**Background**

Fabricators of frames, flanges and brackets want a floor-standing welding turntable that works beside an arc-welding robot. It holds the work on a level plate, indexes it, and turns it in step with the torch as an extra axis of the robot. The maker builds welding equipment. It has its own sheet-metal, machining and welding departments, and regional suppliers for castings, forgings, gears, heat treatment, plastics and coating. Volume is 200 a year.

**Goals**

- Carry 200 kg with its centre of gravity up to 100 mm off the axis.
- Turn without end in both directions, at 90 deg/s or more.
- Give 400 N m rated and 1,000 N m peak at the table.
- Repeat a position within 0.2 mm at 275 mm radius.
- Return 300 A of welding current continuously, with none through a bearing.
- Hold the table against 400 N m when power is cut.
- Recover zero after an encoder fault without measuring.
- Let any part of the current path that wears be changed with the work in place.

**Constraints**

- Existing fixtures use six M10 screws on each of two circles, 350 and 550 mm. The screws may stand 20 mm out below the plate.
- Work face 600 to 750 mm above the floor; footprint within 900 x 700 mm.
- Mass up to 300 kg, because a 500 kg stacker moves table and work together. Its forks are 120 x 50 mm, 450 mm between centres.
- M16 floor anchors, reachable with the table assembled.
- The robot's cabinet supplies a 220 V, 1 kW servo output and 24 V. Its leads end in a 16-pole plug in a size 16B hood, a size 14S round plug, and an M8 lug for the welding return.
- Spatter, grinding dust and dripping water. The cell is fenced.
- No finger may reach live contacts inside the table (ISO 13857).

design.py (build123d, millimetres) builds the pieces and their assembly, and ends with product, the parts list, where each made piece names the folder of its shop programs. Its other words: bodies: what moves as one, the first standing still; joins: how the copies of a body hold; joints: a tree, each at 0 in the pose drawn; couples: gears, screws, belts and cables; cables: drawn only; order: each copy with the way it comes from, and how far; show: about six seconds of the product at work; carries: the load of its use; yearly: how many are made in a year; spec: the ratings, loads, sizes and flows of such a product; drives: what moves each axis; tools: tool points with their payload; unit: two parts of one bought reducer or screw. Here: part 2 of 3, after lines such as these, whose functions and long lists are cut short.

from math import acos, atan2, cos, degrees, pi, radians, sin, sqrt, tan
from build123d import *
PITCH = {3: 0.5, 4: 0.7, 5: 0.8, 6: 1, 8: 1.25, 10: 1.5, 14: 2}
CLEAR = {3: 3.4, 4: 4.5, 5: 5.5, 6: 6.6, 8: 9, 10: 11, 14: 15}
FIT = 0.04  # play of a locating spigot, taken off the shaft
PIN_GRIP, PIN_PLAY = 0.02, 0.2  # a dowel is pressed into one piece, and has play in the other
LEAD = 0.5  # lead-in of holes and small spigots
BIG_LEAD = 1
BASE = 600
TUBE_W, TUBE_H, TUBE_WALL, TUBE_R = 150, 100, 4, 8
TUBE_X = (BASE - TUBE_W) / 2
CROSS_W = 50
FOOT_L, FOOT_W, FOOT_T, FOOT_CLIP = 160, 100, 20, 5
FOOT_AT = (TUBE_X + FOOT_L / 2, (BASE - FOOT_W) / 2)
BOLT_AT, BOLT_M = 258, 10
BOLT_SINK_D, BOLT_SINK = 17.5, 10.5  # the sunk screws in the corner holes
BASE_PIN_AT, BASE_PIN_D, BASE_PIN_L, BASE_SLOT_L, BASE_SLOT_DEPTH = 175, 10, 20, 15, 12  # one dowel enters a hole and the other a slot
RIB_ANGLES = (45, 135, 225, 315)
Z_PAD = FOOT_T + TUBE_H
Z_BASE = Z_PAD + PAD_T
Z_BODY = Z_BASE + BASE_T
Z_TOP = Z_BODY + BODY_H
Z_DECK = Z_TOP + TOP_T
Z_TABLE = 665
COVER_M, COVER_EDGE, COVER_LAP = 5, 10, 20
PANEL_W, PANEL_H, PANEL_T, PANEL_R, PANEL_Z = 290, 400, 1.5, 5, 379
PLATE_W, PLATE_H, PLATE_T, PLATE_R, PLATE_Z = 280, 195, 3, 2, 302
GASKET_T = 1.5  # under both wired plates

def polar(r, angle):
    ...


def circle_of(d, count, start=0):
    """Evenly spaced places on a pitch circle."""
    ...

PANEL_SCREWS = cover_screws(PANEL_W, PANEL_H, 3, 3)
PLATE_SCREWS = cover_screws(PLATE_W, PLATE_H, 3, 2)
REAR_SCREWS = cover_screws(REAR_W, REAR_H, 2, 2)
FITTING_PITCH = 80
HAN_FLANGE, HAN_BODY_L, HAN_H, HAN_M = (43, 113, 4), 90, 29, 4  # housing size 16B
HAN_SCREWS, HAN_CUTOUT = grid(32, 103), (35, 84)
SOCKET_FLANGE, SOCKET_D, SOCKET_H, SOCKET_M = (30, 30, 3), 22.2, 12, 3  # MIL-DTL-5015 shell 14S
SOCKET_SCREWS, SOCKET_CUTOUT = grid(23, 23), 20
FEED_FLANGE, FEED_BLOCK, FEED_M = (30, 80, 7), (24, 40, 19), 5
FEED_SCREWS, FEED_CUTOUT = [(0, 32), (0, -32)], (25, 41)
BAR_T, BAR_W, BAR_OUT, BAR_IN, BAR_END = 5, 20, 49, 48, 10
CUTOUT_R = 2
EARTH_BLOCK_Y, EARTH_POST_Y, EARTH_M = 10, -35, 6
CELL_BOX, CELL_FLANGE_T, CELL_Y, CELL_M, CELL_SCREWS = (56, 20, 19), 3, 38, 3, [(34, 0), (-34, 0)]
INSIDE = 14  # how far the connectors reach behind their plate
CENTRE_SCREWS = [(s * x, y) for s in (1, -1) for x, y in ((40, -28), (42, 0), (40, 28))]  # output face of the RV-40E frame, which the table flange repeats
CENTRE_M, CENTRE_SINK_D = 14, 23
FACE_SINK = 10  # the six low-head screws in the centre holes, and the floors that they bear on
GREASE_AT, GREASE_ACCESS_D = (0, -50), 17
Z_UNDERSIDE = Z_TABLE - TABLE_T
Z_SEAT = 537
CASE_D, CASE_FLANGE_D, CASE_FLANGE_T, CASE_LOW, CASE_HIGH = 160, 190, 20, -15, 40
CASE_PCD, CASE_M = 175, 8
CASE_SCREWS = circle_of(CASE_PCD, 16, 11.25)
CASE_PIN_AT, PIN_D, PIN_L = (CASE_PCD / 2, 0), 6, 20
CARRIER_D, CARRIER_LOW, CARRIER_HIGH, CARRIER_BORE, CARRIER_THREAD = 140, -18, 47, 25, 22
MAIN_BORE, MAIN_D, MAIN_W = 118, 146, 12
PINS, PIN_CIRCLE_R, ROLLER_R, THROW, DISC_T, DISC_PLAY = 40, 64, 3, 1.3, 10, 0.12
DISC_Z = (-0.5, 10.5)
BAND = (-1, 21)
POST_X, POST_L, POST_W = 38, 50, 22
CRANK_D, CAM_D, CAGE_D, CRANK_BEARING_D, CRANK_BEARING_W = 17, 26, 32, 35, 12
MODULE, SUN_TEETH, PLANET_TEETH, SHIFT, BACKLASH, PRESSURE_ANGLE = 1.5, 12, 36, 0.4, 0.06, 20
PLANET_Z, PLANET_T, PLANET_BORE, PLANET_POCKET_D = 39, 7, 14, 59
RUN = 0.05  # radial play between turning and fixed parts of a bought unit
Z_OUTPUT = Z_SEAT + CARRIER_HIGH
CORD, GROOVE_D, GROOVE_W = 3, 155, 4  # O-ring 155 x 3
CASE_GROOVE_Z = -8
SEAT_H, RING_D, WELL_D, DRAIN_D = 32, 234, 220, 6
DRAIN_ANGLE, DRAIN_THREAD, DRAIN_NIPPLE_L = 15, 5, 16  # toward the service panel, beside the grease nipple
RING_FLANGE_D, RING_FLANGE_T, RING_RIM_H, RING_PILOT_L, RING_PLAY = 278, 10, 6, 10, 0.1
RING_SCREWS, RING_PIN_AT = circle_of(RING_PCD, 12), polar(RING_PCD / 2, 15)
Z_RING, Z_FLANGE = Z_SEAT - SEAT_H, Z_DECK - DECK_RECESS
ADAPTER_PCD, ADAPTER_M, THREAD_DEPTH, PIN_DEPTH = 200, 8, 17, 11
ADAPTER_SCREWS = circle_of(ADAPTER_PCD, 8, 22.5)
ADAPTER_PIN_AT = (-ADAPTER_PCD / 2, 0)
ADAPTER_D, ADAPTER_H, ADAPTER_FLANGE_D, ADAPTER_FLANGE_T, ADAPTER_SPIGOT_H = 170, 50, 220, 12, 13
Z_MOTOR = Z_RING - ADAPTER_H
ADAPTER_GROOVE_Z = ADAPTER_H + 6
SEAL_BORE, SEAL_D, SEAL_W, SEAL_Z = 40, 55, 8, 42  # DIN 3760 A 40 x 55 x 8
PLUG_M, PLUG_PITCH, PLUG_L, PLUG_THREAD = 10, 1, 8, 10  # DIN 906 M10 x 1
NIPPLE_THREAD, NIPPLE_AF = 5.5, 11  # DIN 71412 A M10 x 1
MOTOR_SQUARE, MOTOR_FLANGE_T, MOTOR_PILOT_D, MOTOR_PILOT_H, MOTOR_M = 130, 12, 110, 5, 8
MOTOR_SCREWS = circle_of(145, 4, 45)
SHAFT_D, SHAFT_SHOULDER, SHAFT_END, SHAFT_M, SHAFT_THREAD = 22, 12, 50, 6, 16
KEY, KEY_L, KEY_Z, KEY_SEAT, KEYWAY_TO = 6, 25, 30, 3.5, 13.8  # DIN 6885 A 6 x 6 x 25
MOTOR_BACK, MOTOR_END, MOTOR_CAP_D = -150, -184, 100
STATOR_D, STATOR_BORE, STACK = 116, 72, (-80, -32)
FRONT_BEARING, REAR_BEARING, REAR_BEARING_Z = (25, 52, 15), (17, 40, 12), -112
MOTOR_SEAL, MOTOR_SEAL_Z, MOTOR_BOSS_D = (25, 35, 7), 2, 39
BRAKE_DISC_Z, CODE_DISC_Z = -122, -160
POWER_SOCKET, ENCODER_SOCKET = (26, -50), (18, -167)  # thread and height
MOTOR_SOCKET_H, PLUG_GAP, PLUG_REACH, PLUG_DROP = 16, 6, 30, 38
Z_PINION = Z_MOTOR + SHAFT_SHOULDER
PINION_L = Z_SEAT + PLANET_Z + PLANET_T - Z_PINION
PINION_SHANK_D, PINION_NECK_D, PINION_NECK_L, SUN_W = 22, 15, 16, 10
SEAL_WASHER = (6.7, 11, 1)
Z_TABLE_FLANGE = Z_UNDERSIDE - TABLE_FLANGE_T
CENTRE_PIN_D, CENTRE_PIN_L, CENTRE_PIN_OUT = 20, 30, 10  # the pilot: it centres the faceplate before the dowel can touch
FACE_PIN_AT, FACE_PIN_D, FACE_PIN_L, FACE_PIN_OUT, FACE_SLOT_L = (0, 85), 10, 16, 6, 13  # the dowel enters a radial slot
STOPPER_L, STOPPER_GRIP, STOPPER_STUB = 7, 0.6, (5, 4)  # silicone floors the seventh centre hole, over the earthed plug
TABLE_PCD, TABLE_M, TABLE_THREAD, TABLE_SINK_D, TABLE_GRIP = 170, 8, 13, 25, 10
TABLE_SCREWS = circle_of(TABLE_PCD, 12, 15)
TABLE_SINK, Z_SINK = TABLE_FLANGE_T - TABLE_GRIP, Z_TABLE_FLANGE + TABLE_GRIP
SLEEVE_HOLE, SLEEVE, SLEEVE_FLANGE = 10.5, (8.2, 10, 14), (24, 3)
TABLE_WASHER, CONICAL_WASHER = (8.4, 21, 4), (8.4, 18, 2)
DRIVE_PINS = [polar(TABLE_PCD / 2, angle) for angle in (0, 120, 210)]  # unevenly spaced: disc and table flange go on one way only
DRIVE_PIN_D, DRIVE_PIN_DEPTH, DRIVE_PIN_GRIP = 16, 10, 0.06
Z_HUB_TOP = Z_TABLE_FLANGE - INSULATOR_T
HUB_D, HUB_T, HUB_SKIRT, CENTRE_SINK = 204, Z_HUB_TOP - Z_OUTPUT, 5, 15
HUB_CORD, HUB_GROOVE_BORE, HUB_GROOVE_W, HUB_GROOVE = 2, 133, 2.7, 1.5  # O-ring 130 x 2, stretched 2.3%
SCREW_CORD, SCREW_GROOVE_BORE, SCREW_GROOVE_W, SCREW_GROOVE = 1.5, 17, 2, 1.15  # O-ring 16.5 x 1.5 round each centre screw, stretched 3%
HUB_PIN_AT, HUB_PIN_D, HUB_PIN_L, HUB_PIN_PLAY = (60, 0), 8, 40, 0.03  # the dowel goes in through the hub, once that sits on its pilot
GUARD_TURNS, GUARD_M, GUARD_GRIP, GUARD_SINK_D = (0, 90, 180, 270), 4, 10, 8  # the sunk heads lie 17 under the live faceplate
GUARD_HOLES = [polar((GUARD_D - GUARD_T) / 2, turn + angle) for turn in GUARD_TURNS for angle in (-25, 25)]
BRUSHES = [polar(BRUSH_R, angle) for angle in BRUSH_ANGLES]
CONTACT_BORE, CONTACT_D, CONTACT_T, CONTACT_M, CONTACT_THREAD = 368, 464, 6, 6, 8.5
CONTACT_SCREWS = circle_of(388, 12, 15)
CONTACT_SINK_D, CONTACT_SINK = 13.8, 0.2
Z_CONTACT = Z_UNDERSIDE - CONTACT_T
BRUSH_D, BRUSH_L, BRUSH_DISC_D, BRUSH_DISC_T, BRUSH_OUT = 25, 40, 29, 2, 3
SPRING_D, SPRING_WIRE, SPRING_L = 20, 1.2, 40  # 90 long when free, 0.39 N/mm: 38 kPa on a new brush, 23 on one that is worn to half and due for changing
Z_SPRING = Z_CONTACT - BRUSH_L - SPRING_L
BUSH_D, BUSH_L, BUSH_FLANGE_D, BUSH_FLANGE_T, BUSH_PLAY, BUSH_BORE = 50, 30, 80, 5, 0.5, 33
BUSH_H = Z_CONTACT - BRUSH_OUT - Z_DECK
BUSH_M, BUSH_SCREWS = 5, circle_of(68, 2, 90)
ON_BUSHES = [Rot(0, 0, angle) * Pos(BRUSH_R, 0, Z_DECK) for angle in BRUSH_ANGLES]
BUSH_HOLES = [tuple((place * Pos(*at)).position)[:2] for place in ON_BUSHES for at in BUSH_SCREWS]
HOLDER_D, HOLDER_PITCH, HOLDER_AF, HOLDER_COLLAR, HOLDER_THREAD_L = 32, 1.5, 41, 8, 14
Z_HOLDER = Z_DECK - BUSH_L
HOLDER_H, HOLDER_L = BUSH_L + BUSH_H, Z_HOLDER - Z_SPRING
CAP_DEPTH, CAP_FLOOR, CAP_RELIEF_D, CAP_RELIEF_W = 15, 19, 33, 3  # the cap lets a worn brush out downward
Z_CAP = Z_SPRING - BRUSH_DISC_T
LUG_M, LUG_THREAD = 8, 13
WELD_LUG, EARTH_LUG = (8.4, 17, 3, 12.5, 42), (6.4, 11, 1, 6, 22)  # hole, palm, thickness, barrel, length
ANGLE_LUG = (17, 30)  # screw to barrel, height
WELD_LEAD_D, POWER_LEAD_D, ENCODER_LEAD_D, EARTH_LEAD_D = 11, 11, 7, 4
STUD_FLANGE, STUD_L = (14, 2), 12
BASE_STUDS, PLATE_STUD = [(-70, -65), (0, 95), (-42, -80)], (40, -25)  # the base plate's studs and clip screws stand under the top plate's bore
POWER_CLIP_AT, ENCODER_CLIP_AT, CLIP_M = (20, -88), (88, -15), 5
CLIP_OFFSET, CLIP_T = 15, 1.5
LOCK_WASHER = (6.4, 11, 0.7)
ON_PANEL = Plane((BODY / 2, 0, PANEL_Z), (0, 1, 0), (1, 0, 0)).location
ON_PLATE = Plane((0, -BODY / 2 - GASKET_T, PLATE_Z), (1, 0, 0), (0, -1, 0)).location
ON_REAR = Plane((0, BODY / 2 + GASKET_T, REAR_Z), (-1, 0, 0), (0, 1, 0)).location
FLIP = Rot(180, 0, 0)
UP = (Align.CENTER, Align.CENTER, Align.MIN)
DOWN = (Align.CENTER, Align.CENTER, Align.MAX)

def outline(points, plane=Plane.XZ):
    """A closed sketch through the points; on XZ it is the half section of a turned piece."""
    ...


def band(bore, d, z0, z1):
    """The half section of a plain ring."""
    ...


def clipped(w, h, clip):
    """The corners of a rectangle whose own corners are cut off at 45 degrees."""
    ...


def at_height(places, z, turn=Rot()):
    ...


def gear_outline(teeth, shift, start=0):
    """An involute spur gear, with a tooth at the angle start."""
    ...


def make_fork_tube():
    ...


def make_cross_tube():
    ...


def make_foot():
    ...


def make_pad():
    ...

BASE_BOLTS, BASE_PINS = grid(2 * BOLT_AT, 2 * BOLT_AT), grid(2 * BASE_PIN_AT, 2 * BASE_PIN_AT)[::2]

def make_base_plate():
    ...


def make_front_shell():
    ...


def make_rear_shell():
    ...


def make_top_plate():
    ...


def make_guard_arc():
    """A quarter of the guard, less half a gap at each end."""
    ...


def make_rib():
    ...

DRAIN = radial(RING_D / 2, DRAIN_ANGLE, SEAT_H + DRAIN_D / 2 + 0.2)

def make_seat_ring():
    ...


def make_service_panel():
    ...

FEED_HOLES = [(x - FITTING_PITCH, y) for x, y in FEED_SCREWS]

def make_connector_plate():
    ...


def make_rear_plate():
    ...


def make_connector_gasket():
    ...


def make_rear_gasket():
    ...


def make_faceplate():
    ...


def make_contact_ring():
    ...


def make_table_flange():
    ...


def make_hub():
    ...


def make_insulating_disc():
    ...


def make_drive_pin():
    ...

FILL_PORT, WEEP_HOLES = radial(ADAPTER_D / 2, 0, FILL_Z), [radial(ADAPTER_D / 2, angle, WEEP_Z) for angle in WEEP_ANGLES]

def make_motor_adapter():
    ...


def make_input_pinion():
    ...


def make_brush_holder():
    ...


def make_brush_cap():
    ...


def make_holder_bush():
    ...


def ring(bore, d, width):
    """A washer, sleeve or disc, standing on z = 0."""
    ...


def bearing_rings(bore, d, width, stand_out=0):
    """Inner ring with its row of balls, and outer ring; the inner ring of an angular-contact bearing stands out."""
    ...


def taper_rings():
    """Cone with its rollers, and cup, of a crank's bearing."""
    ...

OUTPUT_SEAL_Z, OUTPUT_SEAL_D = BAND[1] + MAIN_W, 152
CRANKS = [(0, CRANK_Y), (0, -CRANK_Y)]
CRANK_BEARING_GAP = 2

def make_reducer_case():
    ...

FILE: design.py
def make_output_carrier():
    low = BAND[1] + 0.5
    with BuildPart() as carrier:
        revolve(outline([(CARRIER_BORE / 2, low), (MAIN_BORE / 2, low), (MAIN_BORE / 2, OUTPUT_SEAL_Z), ((CARRIER_D - FIT) / 2, OUTPUT_SEAL_Z),
                         ((CARRIER_D - FIT) / 2, CARRIER_HIGH - LEAD), ((CARRIER_D - FIT) / 2 - LEAD, CARRIER_HIGH), (CARRIER_BORE / 2, CARRIER_HIGH)]), Axis.Z)
        with BuildSketch(Plane.XY.offset(low)), GridLocations(2 * POST_X, 0, 2, 1):
            SlotOverall(POST_L, POST_W, rotation=90)
        extrude(amount=BAND[0] - 0.5 - low)
        with Locations(*at_height(CRANKS, CARRIER_HIGH)):
            CounterBoreHole(CRANK_BEARING_D / 2, PLANET_POCKET_D / 2, CARRIER_HIGH - PLANET_Z + 2)
        with Locations(*at_height(CENTRE_SCREWS, CARRIER_HIGH)):
            Hole(CENTRE_M / 2, CARRIER_THREAD)
        with Locations((*HUB_PIN_AT, CARRIER_HIGH)):
            Hole((HUB_PIN_D + PIN_PLAY) / 2, PIN_DEPTH)
    return carrier.part


def make_hold_flange():
    shoulder = BAND[0] - MAIN_W
    with BuildPart() as flange:
        revolve(band(CARRIER_BORE, MAIN_BORE, shoulder, BAND[0] - 0.5), Axis.Z)
        revolve(band(CARRIER_BORE, MAIN_BORE + 12, CARRIER_LOW, shoulder), Axis.Z)
        with Locations(*CRANKS):
            Hole(CRANK_BEARING_D / 2)
    return flange.part


def make_crank():
    with BuildPart() as crank:
        revolve(band(0, CRANK_D, BAND[0] - CRANK_BEARING_GAP - CRANK_BEARING_W, PLANET_Z), Axis.Z)
        revolve(band(0, PLANET_BORE, PLANET_Z, PLANET_Z + PLANET_T), Axis.Z)
        with Locations((THROW, 0, DISC_Z[0]), (-THROW, 0, DISC_Z[1])):
            Cylinder(CAM_D / 2, DISC_T, align=UP)
    return crank.part


def make_planet_gear():
    teeth = gear_outline(PLANET_TEETH, -SHIFT, 180 / PLANET_TEETH)
    with BuildPart() as gear:
        extrude(teeth, PLANET_T)
        Hole(PLANET_BORE / 2)
    return gear.part


def cycloid_point(t):
    """The disc's rim: a pin's radius inside the path of the pins' centres."""
    centre = Vector(polar(PIN_CIRCLE_R, t)) - Vector(polar(THROW, PINS * t))
    outward = (Vector(polar(PIN_CIRCLE_R, t)) - Vector(polar(THROW * PINS, PINS * t))).normalized()
    return centre - outward * (ROLLER_R + DISC_PLAY)


def make_cycloid_disc():
    lobes, room = PINS - 1, 2 * THROW + 1
    with BuildPart() as disc:
        with BuildSketch():
            with BuildLine():
                for k in range(lobes):
                    Spline(*[cycloid_point((k + (1 - cos(pi * i / 16)) / 2) * 360 / lobes) for i in range(17)])
            make_face()
            Circle((PINION_SHANK_D + room + 1) / 2, mode=Mode.SUBTRACT)
            with Locations(*CRANKS):
                Circle(CAGE_D / 2 + RUN, mode=Mode.SUBTRACT)
            with GridLocations(2 * POST_X, 0, 2, 1):
                SlotOverall(POST_L + room, POST_W + room, rotation=90, mode=Mode.SUBTRACT)
        extrude(amount=DISC_T)
    return disc.part


def lip_seal(bore, d, width):
    """A radial shaft seal standing on its back; the lip's edge bears on the shaft."""
    a, b = bore / 2, d / 2
    with BuildPart() as seal:
        revolve(outline([(a + 1, 0), (b, 0), (b, width), (b - 1.5, width), (b - 1.5, 1.5), (a + 2.5, 1.5), (a + 2, width - 1), (a + 0.6, width - 1), (a - 0.2, width - 2.5), (a + 1, width - 5)]), Axis.Z)
    return seal.part


# ---- Bought: the servo motor
def make_motor_flange():
    with BuildPart() as flange:
        extrude(outline(clipped(MOTOR_SQUARE, MOTOR_SQUARE, 12), Plane.XY), -MOTOR_FLANGE_T)
        Cylinder((MOTOR_PILOT_D - FIT) / 2, MOTOR_PILOT_H, align=UP)
        Cylinder(FRONT_BEARING[1] / 2 + 8, FRONT_BEARING[2], align=DOWN)
        Cylinder(FRONT_BEARING[1] / 2, FRONT_BEARING[2], align=DOWN, mode=Mode.SUBTRACT)
        revolve(band(0, FRONT_BEARING[1] - 8, 0, 1), Axis.Z, mode=Mode.SUBTRACT)
        revolve(band(0, MOTOR_BOSS_D, MOTOR_PILOT_H, MOTOR_SEAL_Z + MOTOR_SEAL[2]), Axis.Z)
        with Locations((0, 0, MOTOR_SEAL_Z + MOTOR_SEAL[2])):
            CounterBoreHole(FRONT_BEARING[0] / 2 + 0.5, MOTOR_SEAL[1] / 2, MOTOR_SEAL[2])
        with Locations(*MOTOR_SCREWS):
            Hole(CLEAR[MOTOR_M] / 2)
    return flange.part


# The motor's sockets face the service panel: z outward, y up
ON_POWER_SOCKET = Plane((MOTOR_SQUARE / 2, 0, POWER_SOCKET[1]), (0, 1, 0), (1, 0, 0)).location
ON_ENCODER_SOCKET = Plane((MOTOR_CAP_D / 2, 0, ENCODER_SOCKET[1]), (0, 1, 0), (1, 0, 0)).location


def motor_socket(d):
    """A threaded receptacle on a square flange, with its key."""
    with BuildPart() as socket:
        with Locations((0, 0, 3)):
            Box(d + 8, d + 8, 5.5, align=DOWN)
        Cylinder(d / 2, MOTOR_SOCKET_H, align=UP)
        with Locations((0, 0, MOTOR_SOCKET_H)):
            Hole(d / 2 - 2, 6)
            with Locations((0, d / 2 - 2)):
                Box(2, 3, 6, align=DOWN)
    return socket.part


def make_motor_frame():
    with BuildPart() as frame:
        extrude(outline(clipped(MOTOR_SQUARE, MOTOR_SQUARE, 40), Plane.XY.offset(MOTOR_BACK)), -MOTOR_BACK - MOTOR_FLANGE_T)
        revolve(band(0, STATOR_D, REAR_BEARING_Z + REAR_BEARING[2], 0), Axis.Z, mode=Mode.SUBTRACT)
        revolve(band(0, REAR_BEARING[1], REAR_BEARING_Z, 0), Axis.Z, mode=Mode.SUBTRACT)
        revolve(band(0, STATOR_D, MOTOR_BACK + 6, REAR_BEARING_Z), Axis.Z, mode=Mode.SUBTRACT)
        Hole(REAR_BEARING[0] / 2 + 1)
        with Locations(ON_POWER_SOCKET):
            add(motor_socket(POWER_SOCKET[0]))
    return frame.part


def make_motor_stator():
    with BuildPart() as stator:
        revolve(band(STATOR_BORE, STATOR_D, *STACK), Axis.Z)
        revolve(band(STATOR_BORE + 6, STATOR_D - 8, STACK[0] - 14, STACK[1] + 14), Axis.Z)
    return stator.part


def make_motor_rotor():
    steps = [(SHAFT_D - FIT / 2, SHAFT_SHOULDER, SHAFT_END), (FRONT_BEARING[0], -FRONT_BEARING[2], SHAFT_SHOULDER), (FRONT_BEARING[0] + 5, STACK[1], -FRONT_BEARING[2]),
             (STATOR_BORE - 1.4, *STACK), (REAR_BEARING[0] + 5, REAR_BEARING_Z + REAR_BEARING[2], STACK[0]), (REAR_BEARING[0], MOTOR_BACK, REAR_BEARING_Z + REAR_BEARING[2]), (9, CODE_DISC_Z, MOTOR_BACK)]
    with BuildPart() as rotor:
        for d, z0, z1 in steps:
            revolve(band(0, d, z0, z1), Axis.Z)
        chamfer(rotor.edges().sort_by(Axis.Z)[-1], BIG_LEAD)
        with BuildSketch(Plane((SHAFT_D / 2 - KEY_SEAT, 0, KEY_Z), (0, 0, 1), (1, 0, 0))):
            SlotOverall(KEY_L, KEY)
        extrude(amount=KEY, mode=Mode.SUBTRACT)
        with Locations((0, 0, SHAFT_END)):
            Hole(SHAFT_M / 2, SHAFT_THREAD)
    return rotor.part


def make_motor_brake():
    with BuildPart() as brake:
        revolve(band(30, 104, MOTOR_BACK + 6, BRAKE_DISC_Z + 8), Axis.Z)
        revolve(band(0, 84, BRAKE_DISC_Z - 0.2, BRAKE_DISC_Z + 4.2), Axis.Z, mode=Mode.SUBTRACT)
    return brake.part


def make_motor_encoder():
    with BuildPart() as encoder:
        revolve(band(0, 48, CODE_DISC_Z - 12, MOTOR_BACK), Axis.Z)
        revolve(band(0, 42, CODE_DISC_Z - 2, MOTOR_BACK), Axis.Z, mode=Mode.SUBTRACT)
    return encoder.part


def make_motor_cap():
    with BuildPart() as cap:
        revolve(band(0, MOTOR_CAP_D, MOTOR_END, MOTOR_BACK), Axis.Z)
        fillet(cap.edges().filter_by(GeomType.CIRCLE).sort_by(Axis.Z)[0], 3)
        revolve(band(0, MOTOR_CAP_D - 6, MOTOR_END + 3, MOTOR_BACK), Axis.Z, mode=Mode.SUBTRACT)
        with Locations(ON_ENCODER_SOCKET):
            add(motor_socket(ENCODER_SOCKET[0]))
    return cap.part


def make_key():
    with BuildPart() as key:
        with BuildSketch():
            SlotOverall(KEY_L, KEY)
        extrude(amount=KEY)
        chamfer(key.edges().group_by(Axis.Z)[-1], 0.4)
    return key.part


# ---- Bought: connectors and wiring
def angle_plug(d):
    """A keyed right-angle plug with its coupling nut; the outlet points to -y."""
    with BuildPart() as plug:
        Cylinder(d / 2 + 4, 14, align=UP)
        Cylinder(d / 2, PLUG_REACH + d / 2, align=UP)
        with Locations(Pos(0, 0, PLUG_REACH) * Rot(90, 0, 0)):
            Cylinder(d / 2 - 2, PLUG_DROP, align=UP)
        Hole(d / 2, MOTOR_SOCKET_H - PLUG_GAP)
    return plug.part


def flange_sketch(size, screws, m):
    with BuildSketch() as sketch:
        RectangleRounded(size[0], size[1], 4)
        with Locations(*screws):
            Circle(CLEAR[m] / 2, mode=Mode.SUBTRACT)
    return sketch.sketch


HAN_INSERT, HAN_INSERT_H, HAN_WALL = (19, 68), 36, 3


def make_power_housing():
    with BuildPart() as housing:
        extrude(flange_sketch(HAN_FLANGE, HAN_SCREWS, HAN_M), HAN_FLANGE[2])
        with BuildSketch():
            RectangleRounded(HAN_FLANGE[0], HAN_BODY_L, 4)
        extrude(amount=HAN_H)
        with BuildSketch(Plane.XY.offset(HAN_FLANGE[2])):
            RectangleRounded(HAN_FLANGE[0] - 2 * HAN_WALL, HAN_BODY_L - 2 * HAN_WALL, 2)
        extrude(amount=HAN_H, mode=Mode.SUBTRACT)
        Box(HAN_CUTOUT[0] - 3, HAN_INSERT[1], HAN_FLANGE[2], align=UP, mode=Mode.SUBTRACT)
    return housing.part


def make_power_insert():
    with BuildPart() as insert:
        with Locations((0, 0, -INSIDE)):
            Box(HAN_CUTOUT[0] - 3, HAN_INSERT[1], INSIDE + 16, align=UP)
        Box(*HAN_INSERT, HAN_INSERT_H, align=UP)
        with Locations((0, 0, HAN_INSERT_H)), GridLocations(8, 8, 2, 8):
            Hole(1.7, 12)
    return insert.part


def make_encoder_socket():
    with BuildPart() as socket:
        extrude(flange_sketch(SOCKET_FLANGE, SOCKET_SCREWS, SOCKET_M), SOCKET_FLANGE[2])
        Cylinder(SOCKET_D / 2, SOCKET_H, align=UP)
        Cylinder(SOCKET_CUTOUT / 2 - 0.5, INSIDE, align=DOWN)
        with Locations((0, 0, SOCKET_H)):
            Hole(6, 2)
            with Locations((0, 6)):
                Box(2, 2, 2, align=DOWN)
            with Locations((0, 0), *circle_of(7, 6)):
                Hole(0.6, 7)
    return socket.part


def make_return_insulator():
    with BuildPart() as block:
        extrude(flange_sketch(FEED_FLANGE, FEED_SCREWS, FEED_M), FEED_FLANGE[2])
        with BuildSketch(Plane.XY.offset(-INSIDE)):
            RectangleRounded(FEED_BLOCK[0], FEED_BLOCK[1], CUTOUT_R)
        extrude(amount=INSIDE + FEED_BLOCK[2])
        Box(BAR_T, BAR_W, 2 * BAR_OUT, mode=Mode.SUBTRACT)
    return block.part


def make_return_bar():
    with BuildPart() as bar:
        with Locations((0, 0, -BAR_IN)):
            Box(BAR_T, BAR_W, BAR_IN + BAR_OUT, align=UP)
        with Locations(*[Pos(0, 0, z) * Rot(0, 90, 0) for z in (BAR_OUT - BAR_END, BAR_END - BAR_IN)]):
            Hole(CLEAR[LUG_M] / 2)
    return bar.part


def make_earth_block():
    with BuildPart() as block:
        with BuildSketch():
            RectangleRounded(30, 20, 3)
        extrude(amount=14)
        with Locations((0, 0, 14)):
            Hole(3, 9)
        Cylinder(EARTH_M / 2, INSIDE, align=DOWN)
    return block.part


def make_earth_post():
    with BuildPart() as post:
        Cylinder(13, 17, align=UP)
        Cylinder(8.5, 25, align=UP)
        with Locations((0, 0, 25)):
            Hole(2, 14)
        Cylinder(EARTH_M / 2, INSIDE, align=DOWN)
    return post.part


def make_cell_box():
    with BuildPart() as box:
        extrude(flange_sketch((2 * CELL_SCREWS[0][0] + 10, CELL_BOX[1]), CELL_SCREWS, CELL_M), CELL_FLANGE_T)
        Box(*CELL_BOX, align=UP)
    return box.part


def lug(hole, palm, thickness, barrel, length):
    """A crimped cable lug lying on z = 0, its barrel along +x."""
    with BuildPart() as part:
        with BuildSketch():
            Circle(palm / 2)
            Rectangle(length / 2 + 1, palm, align=(Align.MIN, Align.CENTER))
            Circle(hole / 2, mode=Mode.SUBTRACT)
        extrude(amount=thickness)
        with Locations(Pos(length / 2, 0, barrel / 2 + 0.2) * Rot(0, 90, 0)):
            Cylinder(barrel / 2, length / 2, align=UP)
    return part.part


def make_angle_lug():
    """A right-angle lug with its palm on z = 0 and its barrel along +z."""
    hole, palm, thickness, barrel, _ = WELD_LUG
    reach, height = ANGLE_LUG
    with BuildPart() as part:
        with BuildSketch():
            Circle(palm / 2)
            Rectangle(reach, palm, align=(Align.MIN, Align.CENTER))
            Circle(hole / 2, mode=Mode.SUBTRACT)
        extrude(amount=thickness)
        with Locations((reach, 0, 0)):
            Box(thickness, palm, height / 3 + 1, align=UP)
        with Locations((reach, 0, height / 3)):
            Cylinder(barrel / 2, 2 * height / 3, align=UP)
    return part.part


def clip_height(d):
    return d / 2 + CLIP_T + 0.5


def cable_clip(d):
    """A P-clip; the cable runs along x."""
    with BuildPart() as clip:
        with BuildSketch(Plane.YZ):
            with Locations((-6, 0)):
                Rectangle(CLIP_OFFSET + 7, CLIP_T, align=(Align.MIN, Align.MIN))
            with Locations((CLIP_OFFSET, clip_height(d))):
                Circle(d / 2 + CLIP_T)
                Circle(d / 2, mode=Mode.SUBTRACT)
        extrude(amount=6, both=True)
        Hole(CLEAR[CLIP_M] / 2)
    return clip.part


# ---- Bought: fasteners and seals
HEX_KEY = {3: 2.5, 4: 3, 5: 4, 6: 5, 8: 6, 10: 8, 14: 12}
CAP_HEAD = {3: 5.5, 4: 7, 5: 8.5, 6: 10, 8: 13, 10: 16, 14: 21}
LOW_HEAD, LOW_HEAD_KEY = {14: 8}, {14: 10}  # DIN 7984


def hexagon(af, z=0):
    with BuildSketch(Plane.XY.offset(z)) as sketch:
        RegularPolygon(af / 2, 6, major_radius=False)
    return sketch.sketch


def shank(m, length):
    tip = min(0.12 * m, 0.6)
    return [(0, -length), (m / 2 - tip, -length), (m / 2, tip - length)]


def cap_screw(m, length):
    r = CAP_HEAD[m] / 2
    with BuildPart() as screw:
        revolve(outline([*shank(m, length), (m / 2, 0), (r, 0), (r, 0.9 * m), (r - 0.09 * m, m), (0, m)]), Axis.Z)
        extrude(hexagon(HEX_KEY[m], m), -0.55 * m, mode=Mode.SUBTRACT)
    return screw.part


def low_head_screw(m, length):
    r, h = CAP_HEAD[m] / 2, LOW_HEAD[m]
    with BuildPart() as screw:
        revolve(outline([*shank(m, length), (m / 2, 0), (r, 0), (r, h - BIG_LEAD), (r - BIG_LEAD, h), (0, h)]), Axis.Z)
        extrude(hexagon(LOW_HEAD_KEY[m], h), -2 * h / 3, mode=Mode.SUBTRACT)
    return screw.part


def button_screw(m, length):
    r, h = 0.95 * m, 0.55 * m
    with BuildPart() as screw:
        with BuildSketch(Plane.XZ):
            with BuildLine():
                Polyline((0.38 * m, h), (0, h), *shank(m, length), (m / 2, 0), (r, 0), (r, 0.15 * h))
                RadiusArc((0.38 * m, h), (r, 0.15 * h), 1.1 * m)
            make_face()
        revolve(axis=Axis.Z)
        extrude(hexagon(0.6 * m, h), -0.7 * h, mode=Mode.SUBTRACT)
    return screw.part


def countersunk_screw(m, length):
    with BuildPart() as screw:
        revolve(outline([*shank(m, length), (m / 2, -0.62 * m), (1.12 * m, 0), (0, 0)]), Axis.Z)
        extrude(hexagon(HEX_KEY[m - 1]), -0.4 * m, mode=Mode.SUBTRACT)
    return screw.part


def nut(m, af, height):
    with BuildPart() as part:
        extrude(hexagon(af), height)
        Hole(m / 2)
    return part.part


def dowel(d, length):
    with BuildPart() as pin:
        Cylinder(d / 2, length, align=UP)
        chamfer(pin.edges().filter_by(GeomType.CIRCLE), d / 10)
    return pin.part


def make_grease_plug():
    with BuildPart() as plug:
        revolve(outline([*shank(PLUG_M, PLUG_L), (PLUG_M / 2, 0), (0, 0)]), Axis.Z)
        extrude(hexagon(5), -4, mode=Mode.SUBTRACT)
    return plug.part


def make_grease_nipple():
    with BuildPart() as nipple:
        revolve(outline([*shank(PLUG_M, NIPPLE_THREAD), (PLUG_M / 2, 0), (2.4, 0), (2.4, 8), (0, 8)]), Axis.Z)
        extrude(hexagon(NIPPLE_AF), 4)
        with Locations((0, 0, 8)):
            Sphere(3.25)
    return nipple.part

def make_drain_nipple():
    """A hose nipple with the drain's full bore; its hexagon stands on z = 0."""
    with BuildPart() as nipple:
        revolve(outline([(0, 0.5 - DRAIN_THREAD), (PLUG_M / 2, 0.5 - DRAIN_THREAD), (PLUG_M / 2, 0), (DRAIN_D / 2 + 1, 0), (DRAIN_D / 2 + 1, DRAIN_NIPPLE_L), (0, DRAIN_NIPPLE_L)]), Axis.Z)
        extrude(hexagon(NIPPLE_AF), 4)
        Hole(DRAIN_D / 2)
    return nipple.part


def make_earth_stud():
    """Its flange stands on z = 0."""
    (d, t), top = STUD_FLANGE, STUD_FLANGE[1] + STUD_L
    with BuildPart() as stud:
        revolve(outline([(0, 0), (d / 2, 0), (d / 2, t), (EARTH_M / 2, t), (EARTH_M / 2, top - LEAD), (EARTH_M / 2 - LEAD, top), (0, top)]), Axis.Z)
    return stud.part


def make_screw_sleeve():
    """Its flange stands on z = 0."""
    with BuildPart() as sleeve:
        revolve(band(*SLEEVE[:2], -SLEEVE[2], 0), Axis.Z)
        revolve(band(SLEEVE[0], SLEEVE_FLANGE[0], 0, SLEEVE_FLANGE[1]), Axis.Z)
    return sleeve.part


def stopper(hole):
    """A soft plug with a stub to pull it by."""
    r, top = (hole + STOPPER_GRIP) / 2, STOPPER_L + STOPPER_STUB[1]
    with BuildPart() as part:
        revolve(outline([(0, 0), (r - BIG_LEAD, 0), (r, 2 * BIG_LEAD), (r, STOPPER_L), (STOPPER_STUB[0] / 2, STOPPER_L), (STOPPER_STUB[0] / 2, top), (0, top)]), Axis.Z)
    return part.part


def o_ring(bore, cord):
    """As fitted: bore is that of its groove."""
    with BuildPart() as part:
        Torus((bore + cord) / 2, cord / 2)
    return part.part


# ---- Places
IN_REDUCER, IN_MOTOR = Pos(0, 0, Z_SEAT), Pos(0, 0, Z_MOTOR)
ON_DRAIN = Pos(0, 0, Z_RING) * DRAIN
ON_HAN, ON_SOCKET, ON_FEED = (ON_PLATE * Pos(x, 0, PLATE_T) for x in (0, FITTING_PITCH, -FITTING_PITCH))
ON_CELL = ON_REAR * Pos(0, CELL_Y) * FLIP
ON_RIBS = [Rot(0, 0, a) * Pos(0, 0, Z_TOP) * Rot(90, 0, 0) for a in RIB_ANGLES]
ON_POWER_PLUG, ON_ENCODER_PLUG = (IN_MOTOR * socket * Pos(0, 0, PLUG_GAP) for socket in (ON_POWER_SOCKET, ON_ENCODER_SOCKET))
ON_POWER_CLIP, ON_ENCODER_CLIP = Pos(*POWER_CLIP_AT, Z_BODY) * Rot(0, 0, 180), Pos(*ENCODER_CLIP_AT, Z_BODY) * Rot(0, 0, -90)
ON_WELD_LUG = Pos(0, 0, WELD_LUG[2])
# Two lugs lie on each side of the bar: the first points down, the second into the housing
BAR_SIDES = [ON_FEED * Plane((side * BAR_T / 2, 0, BAR_END - BAR_IN), (0, -1, 0), (side, 0, 0)).location for side in (1, -1)]
OUTER_LUGS = [place * ON_WELD_LUG * Rot(0, 0, turn) for place, turn in zip(BAR_SIDES, (90, -90))]
UNDER_HOLDERS = at_height(BRUSHES, Z_CAP - CAP_FLOOR, Rot(0, 180, 0))
ON_STUDS = [*[Pos(x, y, Z_BODY) * Rot(0, 0, a) for (x, y), a in zip(BASE_STUDS, (-90, 90, -90))], ON_PLATE * Pos(*PLATE_STUD) * Rot(0, 180, 0) * Rot(0, 0, -90)]
ON_EARTH = [place * Pos(0, 0, STUD_FLANGE[1]) for place in ON_STUDS]
BEHIND_POST = ON_REAR * Pos(0, EARTH_POST_Y) * Rot(0, 180, 0) * Rot(0, 0, -25)
CRANK_BEARINGS = at_height(CRANKS, Z_SEAT + BAND[1] + CRANK_BEARING_GAP) + at_height(CRANKS, Z_SEAT + BAND[0] - CRANK_BEARING_GAP, FLIP)
MAIN_BEARINGS = [IN_REDUCER * Pos(0, 0, BAND[1]), IN_REDUCER * Pos(0, 0, BAND[0]) * FLIP]
ON_WASHER = Pos(0, 0, CONICAL_WASHER[2])
EARTH_SEATS = [ON_REAR * Pos(0, EARTH_BLOCK_Y) * FLIP, *[place * Pos(0, 0, EARTH_LUG[2]) for place in (BEHIND_POST, *ON_EARTH)]]
ON_LOCK_WASHER = Pos(0, 0, LOCK_WASHER[2])
ON_SLEEVES, ON_TABLE_WASHER = at_height(TABLE_SCREWS, Z_SINK + SLEEVE_FLANGE[1]), Pos(0, 0, TABLE_WASHER[2])

if __name__ == "__main__":
    fork_tube, cross_tube, foot, pad, rib = make_fork_tube(), make_cross_tube(), make_foot(), make_pad(), make_rib()
    guard_arc, guard_screw = make_guard_arc(), cap_screw(GUARD_M, 20)
    drive_pin, holder, brush_cap, bush, spring = make_drive_pin(), make_brush_holder(), make_brush_cap(), make_holder_bush(), ring(SPRING_D - 2 * SPRING_WIRE, SPRING_D, SPRING_L)
    sleeve, faceplate_screw, screw_o_ring = make_screw_sleeve(), low_head_screw(CENTRE_M, 35), o_ring(SCREW_GROOVE_BORE, SCREW_CORD)
    crank, planet, disc, cage = make_crank(), make_planet_gear(), make_cycloid_disc(), ring(CAM_D, CAGE_D, DISC_T)
    main_inner, main_outer = bearing_rings(MAIN_BORE, MAIN_D, MAIN_W, 0.5)
    front_inner, front_outer = bearing_rings(*FRONT_BEARING)
    rear_inner, rear_outer = bearing_rings(*REAR_BEARING)
    cone, cup = taper_rings()
    brush, brush_disc, bush_screw, table_screw = ring(0, BRUSH_D - 0.15, BRUSH_L), ring(0, BRUSH_DISC_D, BRUSH_DISC_T), button_screw(BUSH_M, 12), cap_screw(TABLE_M, 35)
    weld_lug, earth_lug, angle_lug, big_o_ring = lug(*WELD_LUG), lug(*EARTH_LUG), make_angle_lug(), o_ring(GROOVE_D, CORD)
    base_screw, case_screw, flange_screw, centre_screw = cap_screw(BOLT_M, 20), cap_screw(CASE_M, 35), cap_screw(ADAPTER_M, 25), cap_screw(CENTRE_M, 35)
    cover_screw, feed_screw, han_screw, small_screw = button_screw(COVER_M, 10), button_screw(FEED_M, 16), button_screw(HAN_M, 12), button_screw(SOCKET_M, 6)
    panel_screw, earth_stud, feed_nut, han_nut = button_screw(COVER_M, 8), make_earth_stud(), nut(FEED_M, 8, 4.7), nut(HAN_M, 7, 3.2)
    contact_screw, lug_screw, earth_nut, lock_washer = countersunk_screw(CONTACT_M, 12), cap_screw(LUG_M, 16), nut(EARTH_M, 10, 5.2), ring(*LOCK_WASHER)
    base_pin, pin, table_washer, conical_washer = dowel(BASE_PIN_D, BASE_PIN_L), dowel(PIN_D, PIN_L), ring(*TABLE_WASHER), ring(*CONICAL_WASHER)

    assembly = Compound(children=[
        *[Rot(0, 0, a) * Pos(TUBE_X, 0, FOOT_T + TUBE_H / 2) * fork_tube for a in (0, 180)],  # Fork tube
        *[Pos(0, side * (BASE - CROSS_W) / 2, FOOT_T + TUBE_H / 2) * cross_tube for side in (-1, 1)],  # Cross tube
        *[Pos(0, 0, FOOT_T / 2) * turn * Pos(*FOOT_AT) * foot for turn in (Rot(), Rot(0, 180, 0), Rot(0, 0, 180), FLIP)],  # Foot
        *[Rot(0, 0, a) * Pos(TUBE_X, TUBE_X, Z_PAD) * pad for a in (0, 90, 180, 270)],  # Pad
        *[place * base_pin for place in at_height(BASE_PINS, Z_BASE - BASE_PIN_L / 2)],  # Base dowel
        *[place * base_screw for place in at_height(BASE_BOLTS, Z_BODY - BOLT_SINK)],  # Base screw
        Pos(0, 0, Z_BASE) * make_base_plate(),  # Base plate-1
        Pos(0, 0, Z_BODY) * make_front_shell(),  # Front shell-1
        Pos(0, 0, Z_BODY) * Rot(0, 0, 180) * make_rear_shell(),  # Rear shell-1
        Pos(0, 0, Z_TOP) * make_top_plate(),  # Top plate-1
        *[Rot(0, 0, a) * Pos(0, 0, Z_DECK) * guard_arc for a in GUARD_TURNS],  # Guard arc
        *[place * guard_screw for place in at_height(GUARD_HOLES, Z_DECK + GUARD_GRIP)],  # Guard screw
        Pos(0, 0, Z_RING) * make_seat_ring(),  # Seat ring-1
        *[place * flange_screw for place in at_height(RING_SCREWS, Z_FLANGE + RING_FLANGE_T)],  # Ring screw
        *[place * rib for place in ON_RIBS],  # Rib
        IN_REDUCER * make_reducer_case(),  # Reducer case-1
        IN_REDUCER * make_output_carrier(),  # Output carrier-1
        IN_REDUCER * make_hold_flange(),  # Hold flange-1
        *[place * main_inner for place in MAIN_BEARINGS],  # Main bearing inner ring
        *[place * main_outer for place in MAIN_BEARINGS],  # Main bearing outer ring
        IN_REDUCER * Pos(0, 0, CASE_HIGH) * FLIP * lip_seal(CARRIER_D, OUTPUT_SEAL_D, CASE_HIGH - OUTPUT_SEAL_Z),  # Output seal-1
        *[place * crank for place in at_height(CRANKS, Z_SEAT)],  # Crank
        *[place * planet for place in at_height(CRANKS, Z_SEAT + PLANET_Z)],  # Planet gear
        *[place * cone for place in CRANK_BEARINGS],  # Crank bearing cone
        *[place * cup for place in CRANK_BEARINGS],  # Crank bearing cup
        *[Pos(x, y, Z_SEAT + z) * cage for x, z in zip((THROW, -THROW), DISC_Z) for _, y in CRANKS],  # Needle cage
        *[Rot(0, 0, a) * Pos(THROW, 0, Z_SEAT + z) * disc for a, z in zip((0, 180), DISC_Z)],  # Cycloid disc
        *[place * case_screw for place in at_height(CASE_SCREWS, Z_SEAT + CASE_FLANGE_T)],  # Case screw
        *[Pos(x, y, z - PIN_L / 2) * pin for (x, y), z in ((CASE_PIN_AT, Z_SEAT), (ADAPTER_PIN_AT, Z_RING), (RING_PIN_AT, Z_FLANGE))],  # Seat dowel
        *[Pos(0, 0, z) * big_o_ring for z in (Z_SEAT + CASE_GROOVE_Z, Z_MOTOR + ADAPTER_GROOVE_Z)],  # Seat O-ring
        IN_MOTOR * make_motor_adapter(),  # Motor adapter-1
        IN_MOTOR * Pos(0, 0, SEAL_Z) * lip_seal(SEAL_BORE, SEAL_D, SEAL_W),  # Input seal-1
        *[place * flange_screw for place in at_height(ADAPTER_SCREWS, Z_RING - ADAPTER_FLANGE_T, FLIP)],  # Adapter screw
        IN_MOTOR * FILL_PORT * make_grease_nipple(),  # Grease nipple-1
        ON_DRAIN * make_drain_nipple(),  # Drain nipple-1
        Pos(*GREASE_AT, Z_HUB_TOP) * make_grease_plug(),  # Grease plug-1
        IN_MOTOR * make_motor_flange(),  # Motor flange-1
        IN_MOTOR * Pos(0, 0, MOTOR_SEAL_Z) * lip_seal(*MOTOR_SEAL),  # Motor seal-1
        IN_MOTOR * make_motor_frame(),  # Motor frame-1
        IN_MOTOR * make_motor_stator(),  # Motor stator-1
        IN_MOTOR * make_motor_rotor(),  # Motor rotor-1
        IN_MOTOR * Pos(0, 0, -FRONT_BEARING[2]) * front_inner,  # Front bearing inner ring-1
        IN_MOTOR * Pos(0, 0, -FRONT_BEARING[2]) * front_outer,  # Front bearing outer ring-1
        IN_MOTOR * Pos(0, 0, REAR_BEARING_Z) * rear_inner,  # Rear bearing inner ring-1
        IN_MOTOR * Pos(0, 0, REAR_BEARING_Z) * rear_outer,  # Rear bearing outer ring-1
        IN_MOTOR * make_motor_brake(),  # Motor brake-1
        IN_MOTOR * Pos(0, 0, BRAKE_DISC_Z) * ring(REAR_BEARING[0], 80, 4),  # Brake disc-1
        IN_MOTOR * make_motor_encoder(),  # Motor encoder-1
        IN_MOTOR * Pos(0, 0, CODE_DISC_Z) * ring(9, 36, 1.5),  # Code disc-1
        IN_MOTOR * make_motor_cap(),  # Motor cap-1
        *[place * flange_screw for place in at_height(MOTOR_SCREWS, Z_MOTOR - MOTOR_FLANGE_T, FLIP)],  # Motor screw
        IN_MOTOR * Pos(SHAFT_D / 2 - KEY_SEAT, 0, KEY_Z) * Rot(0, 90, 0) * make_key(),  # Key-1
        Pos(0, 0, Z_PINION) * make_input_pinion(),  # Input pinion-1
        Pos(0, 0, Z_PINION + PINION_L) * ring(*SEAL_WASHER),  # Seal washer-1
        Pos(0, 0, Z_PINION + PINION_L + SEAL_WASHER[2]) * cap_screw(SHAFT_M, 90),  # Pinion screw-1
        Pos(0, 0, Z_OUTPUT) * make_hub(),  # Hub-1
        Pos(0, 0, Z_OUTPUT + HUB_GROOVE / 2) * o_ring(HUB_GROOVE_BORE, HUB_CORD),  # Hub O-ring-1
        *[place * screw_o_ring for place in at_height(CENTRE_SCREWS, Z_OUTPUT + SCREW_GROOVE / 2)],  # Screw O-ring
        Pos(*HUB_PIN_AT, Z_OUTPUT - PIN_DEPTH) * dowel(HUB_PIN_D, HUB_PIN_L),  # Hub dowel-1
        *[place * centre_screw for place in at_height(CENTRE_SCREWS, Z_HUB_TOP - CENTRE_SINK)],  # Centre screw
        *[place * drive_pin for place in at_height(DRIVE_PINS, Z_HUB_TOP - DRIVE_PIN_DEPTH)],  # Drive pin
        Pos(0, 0, Z_HUB_TOP) * make_insulating_disc(),  # Insulating disc-1
        Pos(0, 0, Z_TABLE_FLANGE) * make_table_flange(),  # Table flange-1
        *[place * sleeve for place in at_height(TABLE_SCREWS, Z_SINK)],  # Screw sleeve
        *[place * table_washer for place in ON_SLEEVES],  # Table washer
        *[place * ON_TABLE_WASHER * conical_washer for place in ON_SLEEVES],  # Conical washer
        *[place * ON_TABLE_WASHER * ON_WASHER * table_screw for place in ON_SLEEVES],  # Table screw
        Pos(0, 0, Z_UNDERSIDE + CENTRE_PIN_OUT - CENTRE_PIN_L) * dowel(CENTRE_PIN_D, CENTRE_PIN_L),  # Centre pin-1
        Pos(*FACE_PIN_AT, Z_UNDERSIDE + FACE_PIN_OUT - FACE_PIN_L) * dowel(FACE_PIN_D, FACE_PIN_L),  # Faceplate dowel-1
        Pos(0, 0, Z_UNDERSIDE) * make_faceplate(),  # Faceplate-1
        *[place * faceplate_screw for place in at_height(CENTRE_SCREWS, Z_TABLE - FACE_SINK)],  # Faceplate screw
        Pos(*GREASE_AT, Z_UNDERSIDE - STOPPER_L) * stopper(GREASE_ACCESS_D),  # Grease stopper-1
        Pos(0, 0, Z_CONTACT) * make_contact_ring(),  # Contact ring-1
        *[place * contact_screw for place in at_height(CONTACT_SCREWS, Z_CONTACT + CONTACT_SINK, FLIP)],  # Contact screw
        *[place * bush for place in ON_BUSHES],  # Holder bush
        *[place * bush_screw for place in at_height(BUSH_HOLES, Z_DECK + BUSH_FLANGE_T)],  # Bush screw
        *[place * holder for place in at_height(BRUSHES, Z_HOLDER)],  # Brush holder
        *[place * brush_disc for place in at_height(BRUSHES, Z_CAP)],  # Brush disc
        *[place * brush_cap for place in at_height(BRUSHES, Z_CAP)],  # Brush cap
        *[place * spring for place in at_height(BRUSHES, Z_SPRING)],  # Brush spring
        *[place * brush for place in at_height(BRUSHES, Z_CONTACT - BRUSH_L)],  # Brush
        *[place * angle_lug for place in UNDER_HOLDERS],  # Angle lug
        *[place * weld_lug for place in BAR_SIDES + OUTER_LUGS],  # Welding lug
        *[place * ON_WELD_LUG * conical_washer for place in UNDER_HOLDERS + OUTER_LUGS],  # Lug washer
        *[place * ON_WELD_LUG * ON_WASHER * lug_screw for place in UNDER_HOLDERS],  # Lug screw
        OUTER_LUGS[0] * ON_WELD_LUG * ON_WASHER * cap_screw(LUG_M, 30),  # Bar screw-1
        OUTER_LUGS[1] * ON_WELD_LUG * ON_WASHER * nut(LUG_M, 13, 6.8),  # Bar nut-1
        ON_PLATE * make_connector_plate(),  # Connector plate-1
        ON_PLATE * Pos(0, 0, -GASKET_T) * make_connector_gasket(),  # Connector gasket-1
        ON_HAN * make_power_housing(),  # Power housing-1
        ON_HAN * make_power_insert(),  # Power insert-1
        *[ON_HAN * place * han_screw for place in at_height(HAN_SCREWS, HAN_FLANGE[2])],  # Housing screw
        *[ON_PLATE * place * han_nut for place in at_height(HAN_SCREWS, 0, FLIP)],  # Housing nut
        ON_SOCKET * make_encoder_socket(),  # Encoder socket-1
        *[ON_SOCKET * place * small_screw for place in at_height(SOCKET_SCREWS, SOCKET_FLANGE[2])],  # Socket screw
        ON_FEED * make_return_insulator(),  # Return insulator-1
        ON_FEED * make_return_bar(),  # Return bar-1
        *[ON_FEED * place * feed_screw for place in at_height(FEED_SCREWS, FEED_FLANGE[2])],  # Insulator screw
        *[ON_PLATE * place * feed_nut for place in at_height(FEED_HOLES, 0, FLIP)],  # Insulator nut
        *[ON_PLATE * place * cover_screw for place in at_height(PLATE_SCREWS, PLATE_T)],  # Plate screw
        ON_REAR * make_rear_plate(),  # Rear plate-1
        ON_REAR * Pos(0, 0, -GASKET_T) * make_rear_gasket(),  # Rear gasket-1
        ON_REAR * Pos(0, EARTH_BLOCK_Y, PLATE_T) * make_earth_block(),  # Earth block-1
        ON_REAR * Pos(0, EARTH_POST_Y, PLATE_T) * make_earth_post(),  # Earth post-1
        *[place * lock_washer for place in EARTH_SEATS],  # Lock washer
        *[place * ON_LOCK_WASHER * earth_nut for place in EARTH_SEATS],  # Earth nut
        ON_CELL * make_cell_box(),  # Cell box-1
        *[ON_CELL * place * small_screw for place in at_height(CELL_SCREWS, CELL_FLANGE_T)],  # Cell screw
        *[ON_REAR * place * cover_screw for place in at_height(REAR_SCREWS, PLATE_T)],  # Rear screw
        *[place * earth_stud for place in ON_STUDS],  # Earth stud
        *[place * earth_lug for place in (*ON_EARTH, BEHIND_POST)],  # Earth lug
        ON_POWER_PLUG * angle_plug(POWER_SOCKET[0]),  # Power plug-1
        ON_ENCODER_PLUG * angle_plug(ENCODER_SOCKET[0]),  # Encoder plug-1
        ON_POWER_CLIP * cable_clip(POWER_LEAD_D),  # Power clip-1
        ON_ENCODER_CLIP * cable_clip(ENCODER_LEAD_D),  # Encoder clip-1
        *[place * Pos(0, 0, CLIP_T) * cover_screw for place in (ON_POWER_CLIP, ON_ENCODER_CLIP)],  # Clip screw
        ON_PANEL * make_service_panel(),  # Service panel-1
        *[ON_PANEL * place * panel_screw for place in at_height(PANEL_SCREWS, PANEL_T)],  # Panel screw
    ])


# ---- The product
def copies(name, *numbers):
    return [f"{name}-{n}" for n in numbers]


def first(name, count):
    return copies(name, *range(1, count + 1))


def made(folder, material, finish, **more):
    return {"folder": folder, "material": material, "finish": finish, **more}


def bought(name, material, finish, grams, **more):
    return {"bought": name, "material": material, "finish": finish, "grams": grams, **more}


def thread(male, d, pitch, start, end, place=Pos()):
    return {"male": male, "d": d, "pitch": pitch, "from": list((place * Pos(*start)).position), "to": list((place * Pos(*end)).position)}


def put(what, way, travel):
    return {"put": [what] if isinstance(what, str) else what, "from": way, "travel": travel}


def via(place, point, way):
    """A point of a cable and its direction there, given on a placed piece."""
    at = (place * Pos(*point)).position
    return ["frame", list(at), list((place * Pos(Vector(point) + Vector(way))).position - at)]


def lug_end(place, size, way):
    return via(place, (size[4], 0, size[3] / 2), (way, 0, 0))


def free(point, way):
    return ["frame", list(point), list(way)]


S235, DC01, C45, IRON, BRASS, LAMINATE = "mild steel S235", "steel DC01", "steel C45", "cast iron", "brass C360", "phenolic laminate"
RED, YELLOW, GREY, BROWN, BLACK = "#e8080a paint", "#ecef3c paint", "#969794 paint", "#7a2a1a plastic", "blackened steel"
REDUCER = "two-crank cycloidal reducer, RV-40E frame, 121:1, 412 N m, with main bearings"  # ordered with a dowel hole in case and carrier
MOTOR = "AC servo motor, 130 frame, 220 V 1 kW 5.6 A 2000 rpm, with shaft seal, 24 V brake and 17-bit multi-turn encoder"
POWER_CONNECTOR = "heavy-duty connector, 16 poles + PE, 500 V 16 A, in a bulkhead housing size 16B"
FEED_THROUGH = "feed-through bar terminal 20 x 5, 300 A"
CARTRIDGE_BRUSH = "copper-graphite cartridge brush 25 x 40, 160 A, with its 19.5 N spring captive on the pigtail, and contact disc"
ABOVE, BELOW, FRONT, BACK, RIGHT, LEFT = [0, 0, 1], [0, 0, -1], [0, -1, 0], [0, 1, 0], [1, 0, 0], [-1, 0, 0]

CARRIER = ["Output carrier-1", "Hold flange-1", *first("Main bearing inner ring", 2), *first("Crank bearing cup", 4)]
CRANK_SETS = [[f"Crank-{n}", f"Planet gear-{n}", *copies("Crank bearing cone", n, n + 2), *copies("Needle cage", n, n + 2)] for n in (1, 2)]
WHOLE_REDUCER = ["Reducer case-1", *first("Main bearing outer ring", 2), "Output seal-1", *CARRIER, *CRANK_SETS[0], *CRANK_SETS[1], *first("Cycloid disc", 2)]
ROTOR = ["Motor rotor-1", "Front bearing inner ring-1", "Rear bearing inner ring-1", "Brake disc-1", "Code disc-1"]
WHOLE_MOTOR = ["Motor flange-1", "Motor seal-1", "Motor frame-1", "Motor stator-1", "Front bearing outer ring-1", "Rear bearing outer ring-1", "Motor brake-1", "Motor encoder-1", "Motor cap-1", *ROTOR]
SHELLS = ["Front shell-1", "Rear shell-1"]
TABLE_FIXINGS = [first(name, len(TABLE_SCREWS)) for name in ("Screw sleeve", "Table washer", "Conical washer", "Table screw")]
HUB_RINGS = ["Hub O-ring-1", *first("Screw O-ring", 6)]
BRUSH_UNITS = range(1, len(BRUSHES) + 1)
# Each welding lead's lug on the bar, and its way there: the rear two hang under the motor, the front two loop round the bar, so that all are equally long
WELD_WAYS = [
    (OUTER_LUGS[0], free((71, 126, 285), (-0.7, -0.1, -1)), free((-59, 32, 210), (-0.5, -1, 0))),
    (BAR_SIDES[0], free((20, -125, 400), (-1, 0, -0.2)), free((-155, -100, 300), (-0.2, 0, -1)), free((-106, -137, 196), (1, -1, 0))),
    (OUTER_LUGS[1], free((10, 160, 290), (-0.7, -0.3, -1)), free((-94, 40, 207), (-0.3, -1, 0))),
    (BAR_SIDES[1], free((-20, -175, 415), (-1, 0, -0.1)), free((-190, -150, 300), (-0.1, 0, -1)), free((-143, -168, 176), (1, -0.4, 0))),
]

product = {
    "name": "Single-axis servo welding turntable, 200 kg",
    "yearly": 200,
    "pieces": {
        "Fork tube": made("fork_tube", S235, GREY),
        "Cross tube": made("cross_tube", S235, GREY),
        "Foot": made("foot", S235, GREY),
        "Pad": made("pad", S235, GREY),
        "Base plate": made("base_plate", S235, RED),
        "Front shell": made("front_shell", S235, RED),
        "Rear shell": made("rear_shell", S235, RED),
        "Top plate": made("top_plate", S235, RED),
        "Guard arc": made("guard_arc", LAMINATE, BROWN),
        "Seat ring": made("seat_ring", IRON, BLACK),
        "Rib": made("rib", S235, RED),
        "Service panel": made("service_panel", DC01, YELLOW),
        "Connector plate": made("connector_plate", DC01, GREY),
        "Rear plate": made("rear_plate", DC01, GREY),
        "Connector gasket": made("connector_gasket", "rubber NBR", "black rubber"),
        "Rear gasket": made("rear_gasket", "rubber NBR", "black rubber"),
        "Faceplate": made("faceplate", C45, "#767470 steel"),
        "Contact ring": made("contact_ring", "copper", "copper"),
        "Hub": made("hub", C45, BLACK),
        "Table flange": made("table_flange", C45, BLACK),
        "Insulating disc": made("insulating_disc", LAMINATE, BROWN),
        "Drive pin": made("drive_pin", LAMINATE, BROWN),
        "Motor adapter": made("motor_adapter", C45, BLACK),
        "Input pinion": made("input_pinion", "case-hardening steel 16MnCr5", "steel"),
        "Brush holder": made("brush_holder", BRASS, "brass", threads=[thread(True, HOLDER_D, HOLDER_PITCH, (0, 0, z), (0, 0, z + way * HOLDER_THREAD_L)) for z, way in ((HOLDER_H, -1), (-HOLDER_L, 1))]),
        "Brush cap": made("brush_cap", BRASS, "brass", threads=[thread(False, HOLDER_D, HOLDER_PITCH, (0, 0, CAP_DEPTH), (0, 0, CAP_RELIEF_W))]),
        "Holder bush": made("holder_bush", LAMINATE, BROWN, threads=[thread(False, HOLDER_D, HOLDER_PITCH, (0, 0, BUSH_H), (0, 0, BUSH_H - HOLDER_THREAD_L))]),
        "Reducer case": bought(REDUCER, "steel", BLACK, 2900),
        "Output carrier": bought(REDUCER, "steel", "steel", 2050, threads=[thread(False, CENTRE_M, PITCH[CENTRE_M], (x, y, CARRIER_HIGH), (x, y, CARRIER_HIGH - CARRIER_THREAD)) for x, y in CENTRE_SCREWS]),
        "Hold flange": bought(REDUCER, "steel", "steel", 1150),
        "Main bearing inner ring": bought(REDUCER, "steel", "steel", 260),
        "Main bearing outer ring": bought(REDUCER, "steel", "steel", 190),
        "Output seal": bought(REDUCER, "rubber NBR", "black rubber", 30),
        "Crank": bought(REDUCER, "steel", "steel", 150),
        "Planet gear": bought(REDUCER, "steel", "steel", 110),
        "Crank bearing cone": bought(REDUCER, "steel", "steel", 35),
        "Crank bearing cup": bought(REDUCER, "steel", "steel", 25),
        "Needle cage": bought(REDUCER, "steel", "steel", 15),
        "Cycloid disc": bought(REDUCER, "steel", "steel", 600),
        "Motor flange": bought(MOTOR, "aluminium", "black paint", 650),
        "Motor seal": bought(MOTOR, "rubber NBR", "black rubber", 5),
        "Motor frame": bought(MOTOR, "aluminium", "black paint", 1500, threads=[thread(True, POWER_SOCKET[0], 1, (0, 0, MOTOR_SOCKET_H), (0, 0, 4), ON_POWER_SOCKET)]),
        "Motor stator": bought(MOTOR, "steel", "copper", 2900),
        "Motor rotor": bought(MOTOR, "steel", "steel", 1750, threads=[thread(False, SHAFT_M, PITCH[SHAFT_M], (0, 0, SHAFT_END), (0, 0, SHAFT_END - SHAFT_THREAD))]),
        "Front bearing inner ring": bought(MOTOR, "steel", "steel", 65),
        "Front bearing outer ring": bought(MOTOR, "steel", "steel", 65),
        "Rear bearing inner ring": bought(MOTOR, "steel", "steel", 33),
        "Rear bearing outer ring": bought(MOTOR, "steel", "steel", 33),
        "Motor brake": bought(MOTOR, "steel", "zinc steel", 1100),
        "Brake disc": bought(MOTOR, "steel", BLACK, 90),
        "Motor encoder": bought(MOTOR, "PBT-GF30", "green plastic", 50),
        "Code disc": bought(MOTOR, "stainless steel 304", "stainless steel", 10),
        "Motor cap": bought(MOTOR, "aluminium", "black paint", 160, threads=[thread(True, ENCODER_SOCKET[0], 1, (0, 0, MOTOR_SOCKET_H), (0, 0, 4), ON_ENCODER_SOCKET)]),
        "Key": bought("parallel key DIN 6885 A 6 x 6 x 25", C45, "steel", 7),
        "Input seal": bought("radial shaft seal DIN 3760 A 40 x 55 x 8 NBR", "rubber NBR", "black rubber", 14),
        "Seal washer": bought("bonded seal washer M6", "steel", "zinc steel", 0.4),
        "Seat O-ring": {"bought": "ORING 155x3", "material": "rubber NBR"},
        "Hub O-ring": {"bought": "ORING 130x2", "material": "rubber NBR"},
        "Screw O-ring": {"bought": "ORING 16.5x1.5", "material": "rubber NBR"},
        "Screw sleeve": bought("flanged bolt insulating sleeve for M8, glass-epoxy G10, 10 x 14, flange 24 x 3", "FR4", "#b9c48a plastic", 3),
        "Grease stopper": bought("silicone blanking plug with pull stub, for a 17 mm hole, 300 C", "silicone", "#a01418 rubber", 2),
        "Grease nipple": bought("grease nipple DIN 71412 A M10 x 1", "steel", "zinc steel", 7, threads=[thread(True, PLUG_M, PLUG_PITCH, (0, 0, 0), (0, 0, -NIPPLE_THREAD))]),
        "Grease plug": bought("screw plug DIN 906 M10 x 1", "steel", "zinc steel", 4, threads=[thread(True, PLUG_M, PLUG_PITCH, (0, 0, 0), (0, 0, -PLUG_L))]),
        "Drain nipple": bought("hose nipple M10 x 1, bore 6, for hose 8 x 11", "brass", "brass", 7, threads=[thread(True, PLUG_M, PLUG_PITCH, (0, 0, 0), (0, 0, 0.5 - DRAIN_THREAD))]),
        "Brush": bought(CARTRIDGE_BRUSH, "copper", "#6b4a3a plastic", 100),  # dull sintered copper and graphite
        "Brush disc": bought(CARTRIDGE_BRUSH, "copper", "copper", 12),
        "Brush spring": bought(CARTRIDGE_BRUSH, "stainless steel 304", "stainless steel", 5),
        "Angle lug": bought("right-angle cable lug 35 mm2 M8", "copper", "tin", 30),
        "Welding lug": bought("cable lug DIN 46235 35 mm2 M8", "copper", "tin", 30),
        "Earth lug": bought("ring terminal 4 mm2 M6", "copper", "tin", 2),
        "Earth stud": bought("flanged earthing weld stud M6 x 12, flange 14 x 2", "stainless steel 304", "stainless steel", 5,
                             threads=[thread(True, EARTH_M, PITCH[EARTH_M], (0, 0, STUD_FLANGE[1] + STUD_L), (0, 0, STUD_FLANGE[1]))]),
        "Power housing": bought(POWER_CONNECTOR, "aluminium", "#85888c paint", 110),
        "Power insert": bought(POWER_CONNECTOR, "PC V0", "#a9aaa5 plastic", 80),
        "Encoder socket": bought("flange receptacle, shell 14S, 7 poles, keyed, 5 A", "aluminium", "#9b9d9c paint", 25),
        "Return insulator": bought(FEED_THROUGH, "PBT-GF30 V0", "#8b8d8b plastic", 60),
        "Return bar": bought(FEED_THROUGH, "copper", "tin", 80),
